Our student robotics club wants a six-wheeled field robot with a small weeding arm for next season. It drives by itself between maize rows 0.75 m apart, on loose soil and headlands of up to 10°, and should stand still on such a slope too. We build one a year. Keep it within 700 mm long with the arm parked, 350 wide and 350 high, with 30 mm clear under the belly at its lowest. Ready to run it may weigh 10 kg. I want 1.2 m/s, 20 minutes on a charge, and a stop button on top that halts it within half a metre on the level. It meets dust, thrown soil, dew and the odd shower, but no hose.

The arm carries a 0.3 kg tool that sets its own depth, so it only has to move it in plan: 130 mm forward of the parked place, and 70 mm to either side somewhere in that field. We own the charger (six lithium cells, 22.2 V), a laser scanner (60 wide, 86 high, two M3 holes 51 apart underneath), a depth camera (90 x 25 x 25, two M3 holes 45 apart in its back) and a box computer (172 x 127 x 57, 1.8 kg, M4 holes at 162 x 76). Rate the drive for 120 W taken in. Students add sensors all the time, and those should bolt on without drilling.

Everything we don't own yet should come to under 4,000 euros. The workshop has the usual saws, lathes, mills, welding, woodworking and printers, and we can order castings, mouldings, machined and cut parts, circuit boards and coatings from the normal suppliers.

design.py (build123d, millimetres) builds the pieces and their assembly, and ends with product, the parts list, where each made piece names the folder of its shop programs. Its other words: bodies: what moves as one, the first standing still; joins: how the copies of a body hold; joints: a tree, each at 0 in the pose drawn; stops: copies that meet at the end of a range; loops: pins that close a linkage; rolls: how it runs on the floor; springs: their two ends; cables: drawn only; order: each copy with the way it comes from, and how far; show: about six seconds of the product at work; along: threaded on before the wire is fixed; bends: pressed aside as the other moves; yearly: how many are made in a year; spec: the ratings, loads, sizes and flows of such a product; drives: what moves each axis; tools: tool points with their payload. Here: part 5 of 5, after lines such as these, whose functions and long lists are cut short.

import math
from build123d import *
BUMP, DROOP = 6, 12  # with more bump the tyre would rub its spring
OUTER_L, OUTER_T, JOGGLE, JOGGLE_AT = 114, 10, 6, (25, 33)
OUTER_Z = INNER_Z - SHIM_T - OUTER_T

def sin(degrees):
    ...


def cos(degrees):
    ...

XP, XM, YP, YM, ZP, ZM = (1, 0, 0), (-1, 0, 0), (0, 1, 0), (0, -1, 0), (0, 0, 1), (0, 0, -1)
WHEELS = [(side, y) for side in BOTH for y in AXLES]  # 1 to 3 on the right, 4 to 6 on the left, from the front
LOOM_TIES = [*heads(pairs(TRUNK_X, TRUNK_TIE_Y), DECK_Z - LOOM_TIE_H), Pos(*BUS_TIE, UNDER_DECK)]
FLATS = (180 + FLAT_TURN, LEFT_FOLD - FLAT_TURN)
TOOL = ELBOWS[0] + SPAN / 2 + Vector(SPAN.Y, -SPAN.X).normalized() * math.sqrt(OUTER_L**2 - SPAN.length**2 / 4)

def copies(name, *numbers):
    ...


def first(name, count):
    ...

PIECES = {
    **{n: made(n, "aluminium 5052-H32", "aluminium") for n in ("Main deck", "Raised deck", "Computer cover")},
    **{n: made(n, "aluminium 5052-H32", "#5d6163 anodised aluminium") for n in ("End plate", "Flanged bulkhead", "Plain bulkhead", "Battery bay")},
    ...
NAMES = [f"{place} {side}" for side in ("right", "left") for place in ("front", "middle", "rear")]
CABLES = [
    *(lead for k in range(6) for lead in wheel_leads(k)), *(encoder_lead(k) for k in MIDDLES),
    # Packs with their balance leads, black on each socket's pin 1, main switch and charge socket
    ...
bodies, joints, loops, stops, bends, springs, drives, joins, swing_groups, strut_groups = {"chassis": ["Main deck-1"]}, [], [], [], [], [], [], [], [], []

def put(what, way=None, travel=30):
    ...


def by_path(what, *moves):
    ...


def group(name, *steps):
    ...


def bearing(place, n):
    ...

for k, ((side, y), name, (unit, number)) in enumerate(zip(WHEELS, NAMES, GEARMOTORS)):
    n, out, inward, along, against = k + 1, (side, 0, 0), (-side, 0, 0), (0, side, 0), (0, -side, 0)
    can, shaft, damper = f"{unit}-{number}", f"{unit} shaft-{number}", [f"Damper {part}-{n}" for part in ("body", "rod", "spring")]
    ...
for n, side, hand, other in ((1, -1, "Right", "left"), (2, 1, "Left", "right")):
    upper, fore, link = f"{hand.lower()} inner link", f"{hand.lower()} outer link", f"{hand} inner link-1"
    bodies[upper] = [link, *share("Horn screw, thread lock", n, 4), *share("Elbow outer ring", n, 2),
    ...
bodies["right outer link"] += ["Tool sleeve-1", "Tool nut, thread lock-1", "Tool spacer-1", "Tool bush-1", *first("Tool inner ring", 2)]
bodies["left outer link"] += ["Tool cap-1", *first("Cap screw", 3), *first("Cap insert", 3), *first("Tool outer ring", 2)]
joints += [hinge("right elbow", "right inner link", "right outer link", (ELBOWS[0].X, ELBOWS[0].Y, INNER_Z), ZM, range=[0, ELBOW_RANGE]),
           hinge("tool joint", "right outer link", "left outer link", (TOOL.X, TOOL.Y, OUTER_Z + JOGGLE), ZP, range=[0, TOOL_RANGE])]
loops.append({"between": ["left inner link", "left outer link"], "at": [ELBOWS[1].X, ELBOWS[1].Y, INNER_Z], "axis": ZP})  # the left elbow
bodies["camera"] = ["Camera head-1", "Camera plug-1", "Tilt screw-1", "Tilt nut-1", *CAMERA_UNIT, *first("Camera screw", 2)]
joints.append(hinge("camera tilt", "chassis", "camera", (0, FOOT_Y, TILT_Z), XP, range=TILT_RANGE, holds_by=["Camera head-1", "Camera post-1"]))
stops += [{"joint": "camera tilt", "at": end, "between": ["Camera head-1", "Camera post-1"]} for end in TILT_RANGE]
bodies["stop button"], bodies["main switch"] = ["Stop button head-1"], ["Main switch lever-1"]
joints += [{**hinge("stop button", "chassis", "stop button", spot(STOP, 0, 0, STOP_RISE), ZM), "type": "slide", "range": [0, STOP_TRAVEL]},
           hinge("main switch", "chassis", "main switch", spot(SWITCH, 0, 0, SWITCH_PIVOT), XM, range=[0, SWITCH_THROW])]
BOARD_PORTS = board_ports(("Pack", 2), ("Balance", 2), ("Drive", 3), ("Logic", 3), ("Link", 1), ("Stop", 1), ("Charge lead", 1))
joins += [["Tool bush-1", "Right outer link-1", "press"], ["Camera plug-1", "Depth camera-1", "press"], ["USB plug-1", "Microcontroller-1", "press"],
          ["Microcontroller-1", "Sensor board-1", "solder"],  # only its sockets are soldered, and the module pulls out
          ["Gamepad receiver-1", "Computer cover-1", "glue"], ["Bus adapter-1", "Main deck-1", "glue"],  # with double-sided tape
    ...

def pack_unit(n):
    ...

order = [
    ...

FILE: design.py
    *(put([f"Link screw, thread lock-{n}", f"Hub screw, thread lock-{n}"], (cos(a), sin(a), 0), 150) for n, a in enumerate(FLATS, 1)),
    group("right outer link", put(["Right outer link-1"]), put(["Elbow bush-1", "Tool bush-1"], ZP)),
    group("outer links", put(["Left outer link-1"]), put(["Elbow bush-2", *first("Cap insert", 3)], ZP), put(bearing("Tool", 1), ZM), put(["Tool spacer-1"], ZP),
          put(bearing("Tool", 2), ZP), put(["Tool cap-1"], ZP), put(first("Cap screw", 3), ZP),
          put(["Tool sleeve-1"], ZP, 40), put(["@right outer link"], ZM), put(["Tool nut, thread lock-1"], ZM)),
    by_path(["@outer links"], (0, 0, -3), (0, -80, 0)), put(first("Elbow screw", 2), ZP, 250),
    put(first("Elbow washer", 2), ZM, 50), put(first("Elbow nut, thread lock", 2), ZM, 50),
    {"put": ["Cable tie-1", *first("Loom tie", len(LOOM_TIES))], "in_place": "tied"},
    *(put([f"Rim-{n}", f"Tyre-{n}"], (side, 0, 0), 70) for n, (side, _) in enumerate(WHEELS, 1)),
    *(put(copies(part, *numbers), way, 60) for part in ("Wheel washer", "Wheel spring washer", "Wheel screw") for numbers,
      way in (((1, 2, 3), XM), ((4, 5, 6), XP))),
    {"put": first("Tyre tape", 4), "in_place": "wound"}, put(["Spare supply plug-1", "Spare bus plug-1"], ZP, 180), put(["Command lead coupling-1"], XM, 100),
    pack_unit(1), pack_unit(2), put(["@pack 1", "@pack 2"], ZM, 110), put(first("Bay screw", 8), ZM, 60), put([c for _, c in BOARD_PORTS[:4]], XP, 100),
    put(["Power cover-1"], XP, 110), put(first("Power cover screw", 2), XP, 70),
]

product = {
    "name": "Six-wheeled agricultural field robot",
    "yearly": 1,
    "pieces": PIECES,
    "bodies": bodies, "joins": joins, "joints": joints, "loops": loops, "stops": stops, "bends": bends, "springs": springs, "drives": drives,
    "tools": [{"on": "Tool sleeve-1", "at": [TOOL.X, TOOL.Y, OUTER_Z - JOGGLE], "payload_kg": 0.3}],  # a light weeding tool
    "rolls": {"along": YM, "wheels": [[f"{name} wheel", f"Tyre-{n}"] for n, name in enumerate(NAMES, 1)]},
    # Rails
    #   22.2 V, 9 A rated, 13.5 A with all motors at their limit, laid out for 17 A with all stalled: the two packs, each on an XT60 plug, lie in series on the
    #   power board with the 20 A fuse between them; then comes the main switch (30 A, 2.5 mm2).
    #   25.2 V, 4 A from a six-cell balancing charger: the packs stay in. The charge socket has a red and black 0.75 mm2 pair, behind a 5 A fuse ahead of the
    #   main switch, and a grey seven-core lead to the packs' balance plugs, with a resettable fuse in each core.
    #   22.2 V switched, 15.5 A at most, through the drive relay (30 A) and two transistors that charge the rail in 7 ms once the contact has closed:
    #   a 10 A fuse and 1.25 mm2 to each motor controller (7 A at most), a 3 A fuse and 0.75 mm2 to the servo converter.
    #   22.2 V ahead of the relay, 3 A fuse: the computer (1.2 A), and scanner, USB hub, sensor board, motor board and both relay coils (0.65 A).
    #   Computer and hub: a red and black 0.33 mm2 pair each from its JST XH plug, with red on the same pole of both supply plugs.
    #   12 V, 5 A: from the servo converter to the bus adapter's barrel plug and the spare plug; the two servos take 1.4 A each at stall.
    #   9 V, 0.5 A on the sensor board for the microcontroller, whose 5 V feeds thermistors and inertial unit.
    #   5 V on the motor board for its shunt amplifiers and comparators, by a 0.5 A regulator behind 47 ohm. 5 V by USB: both cameras, receiver, bus adapter.
    # Drives and sensors
    #   Controller 1 (right) and controller 2 (left): a red and black 1.25 mm2 pair each to the motor board's feed plug, and on through the changeover relay.
    #   Six motors: a soldered red and black 0.75 mm2 pair each to a plug of its own on the motor board, behind a 20 milliohm shunt of its own.
    #   At 1.66 A (0.83 N m) in any motor, either way, a comparator pulls that side's enable line down, with no program in between. The microcontroller reads
    #   the line, takes the PWM back, and stops the side after 2 s at the limit; the thermistors guard against a long overload below it.
    #   Encoders of the middle motors: a grey four-core lead each to the signal plug of their controller.
    #   Controllers: PWM, direction, speed pulses and enable from the sensor board's J4 (five single wires) and J5 (grey five-core lead) to their command plug.
    #   Motor board: coil and enable lines by a grey six-core lead to the sensor board's J9.
    #   Six thermistors: a grey twin lead each to J6 and J7. Inertial unit: two black I2C wires and a red and black pair to J8.
    #   J6 and J7 are JST PH and J8 is JST EH, so that neither takes the other's plug.
    #   Servos with their encoders: the three-wire bus from the adapter to the left servo, and on to the right one.
    #   Scanner: the grey supply lead, and green Ethernet to the computer.
    #   Depth camera, microcontroller, receiver and hub: USB to the computer. Colour camera and bus adapter: USB to the hub.
    #   Stop button: four orange wires to the power board. One contact drops both relays, the other turns the transistors off, so either cuts motors and servos;
    #   the computer stays on. The five-wire link to the sensor board's J1 holds the coils and reads the drive relay's output, so that a welded contact is seen.
    #   Brake: at rest, so also with the main switch off, the changeover relay lays each side's motors across 1.2 ohm. A motor then brakes with 1.7 A at most;
    #   the robot stops in 0.2 m from 1.3 m/s, and creeps at 0.13 m/s on a slope of 10 degrees. The motors have no holding brake.
    "cables": CABLES,
    "order": order,
    "show": [
        {"move": {"roll": 150, "front right swing": BUMP}, "seconds": 0.5},
        {"move": {"roll": 300, "front right swing": 0, "middle right swing": BUMP}, "seconds": 0.5},
        {"move": {"roll": 450, "middle right swing": 0}, "seconds": 0.6},
        {"move": {"camera tilt": 20, "right shoulder": 65, "left shoulder": 70}, "seconds": 1.2},
        {"move": {"right shoulder": 88, "left shoulder": 25}, "seconds": 0.8},
        {"move": {"right shoulder": 20, "left shoulder": 88}, "seconds": 1.1},
        {"move": {"camera tilt": 0, "right shoulder": 0, "left shoulder": 0}, "seconds": 0.9},
        {"move": {"roll": 700}, "seconds": 1},
    ],
    "spec": {"grams": 10000, "volts": 22.2, "watts": 120, "use": "field robot, outdoor"},  # running mass, with the cables; watts that the six motors take
}
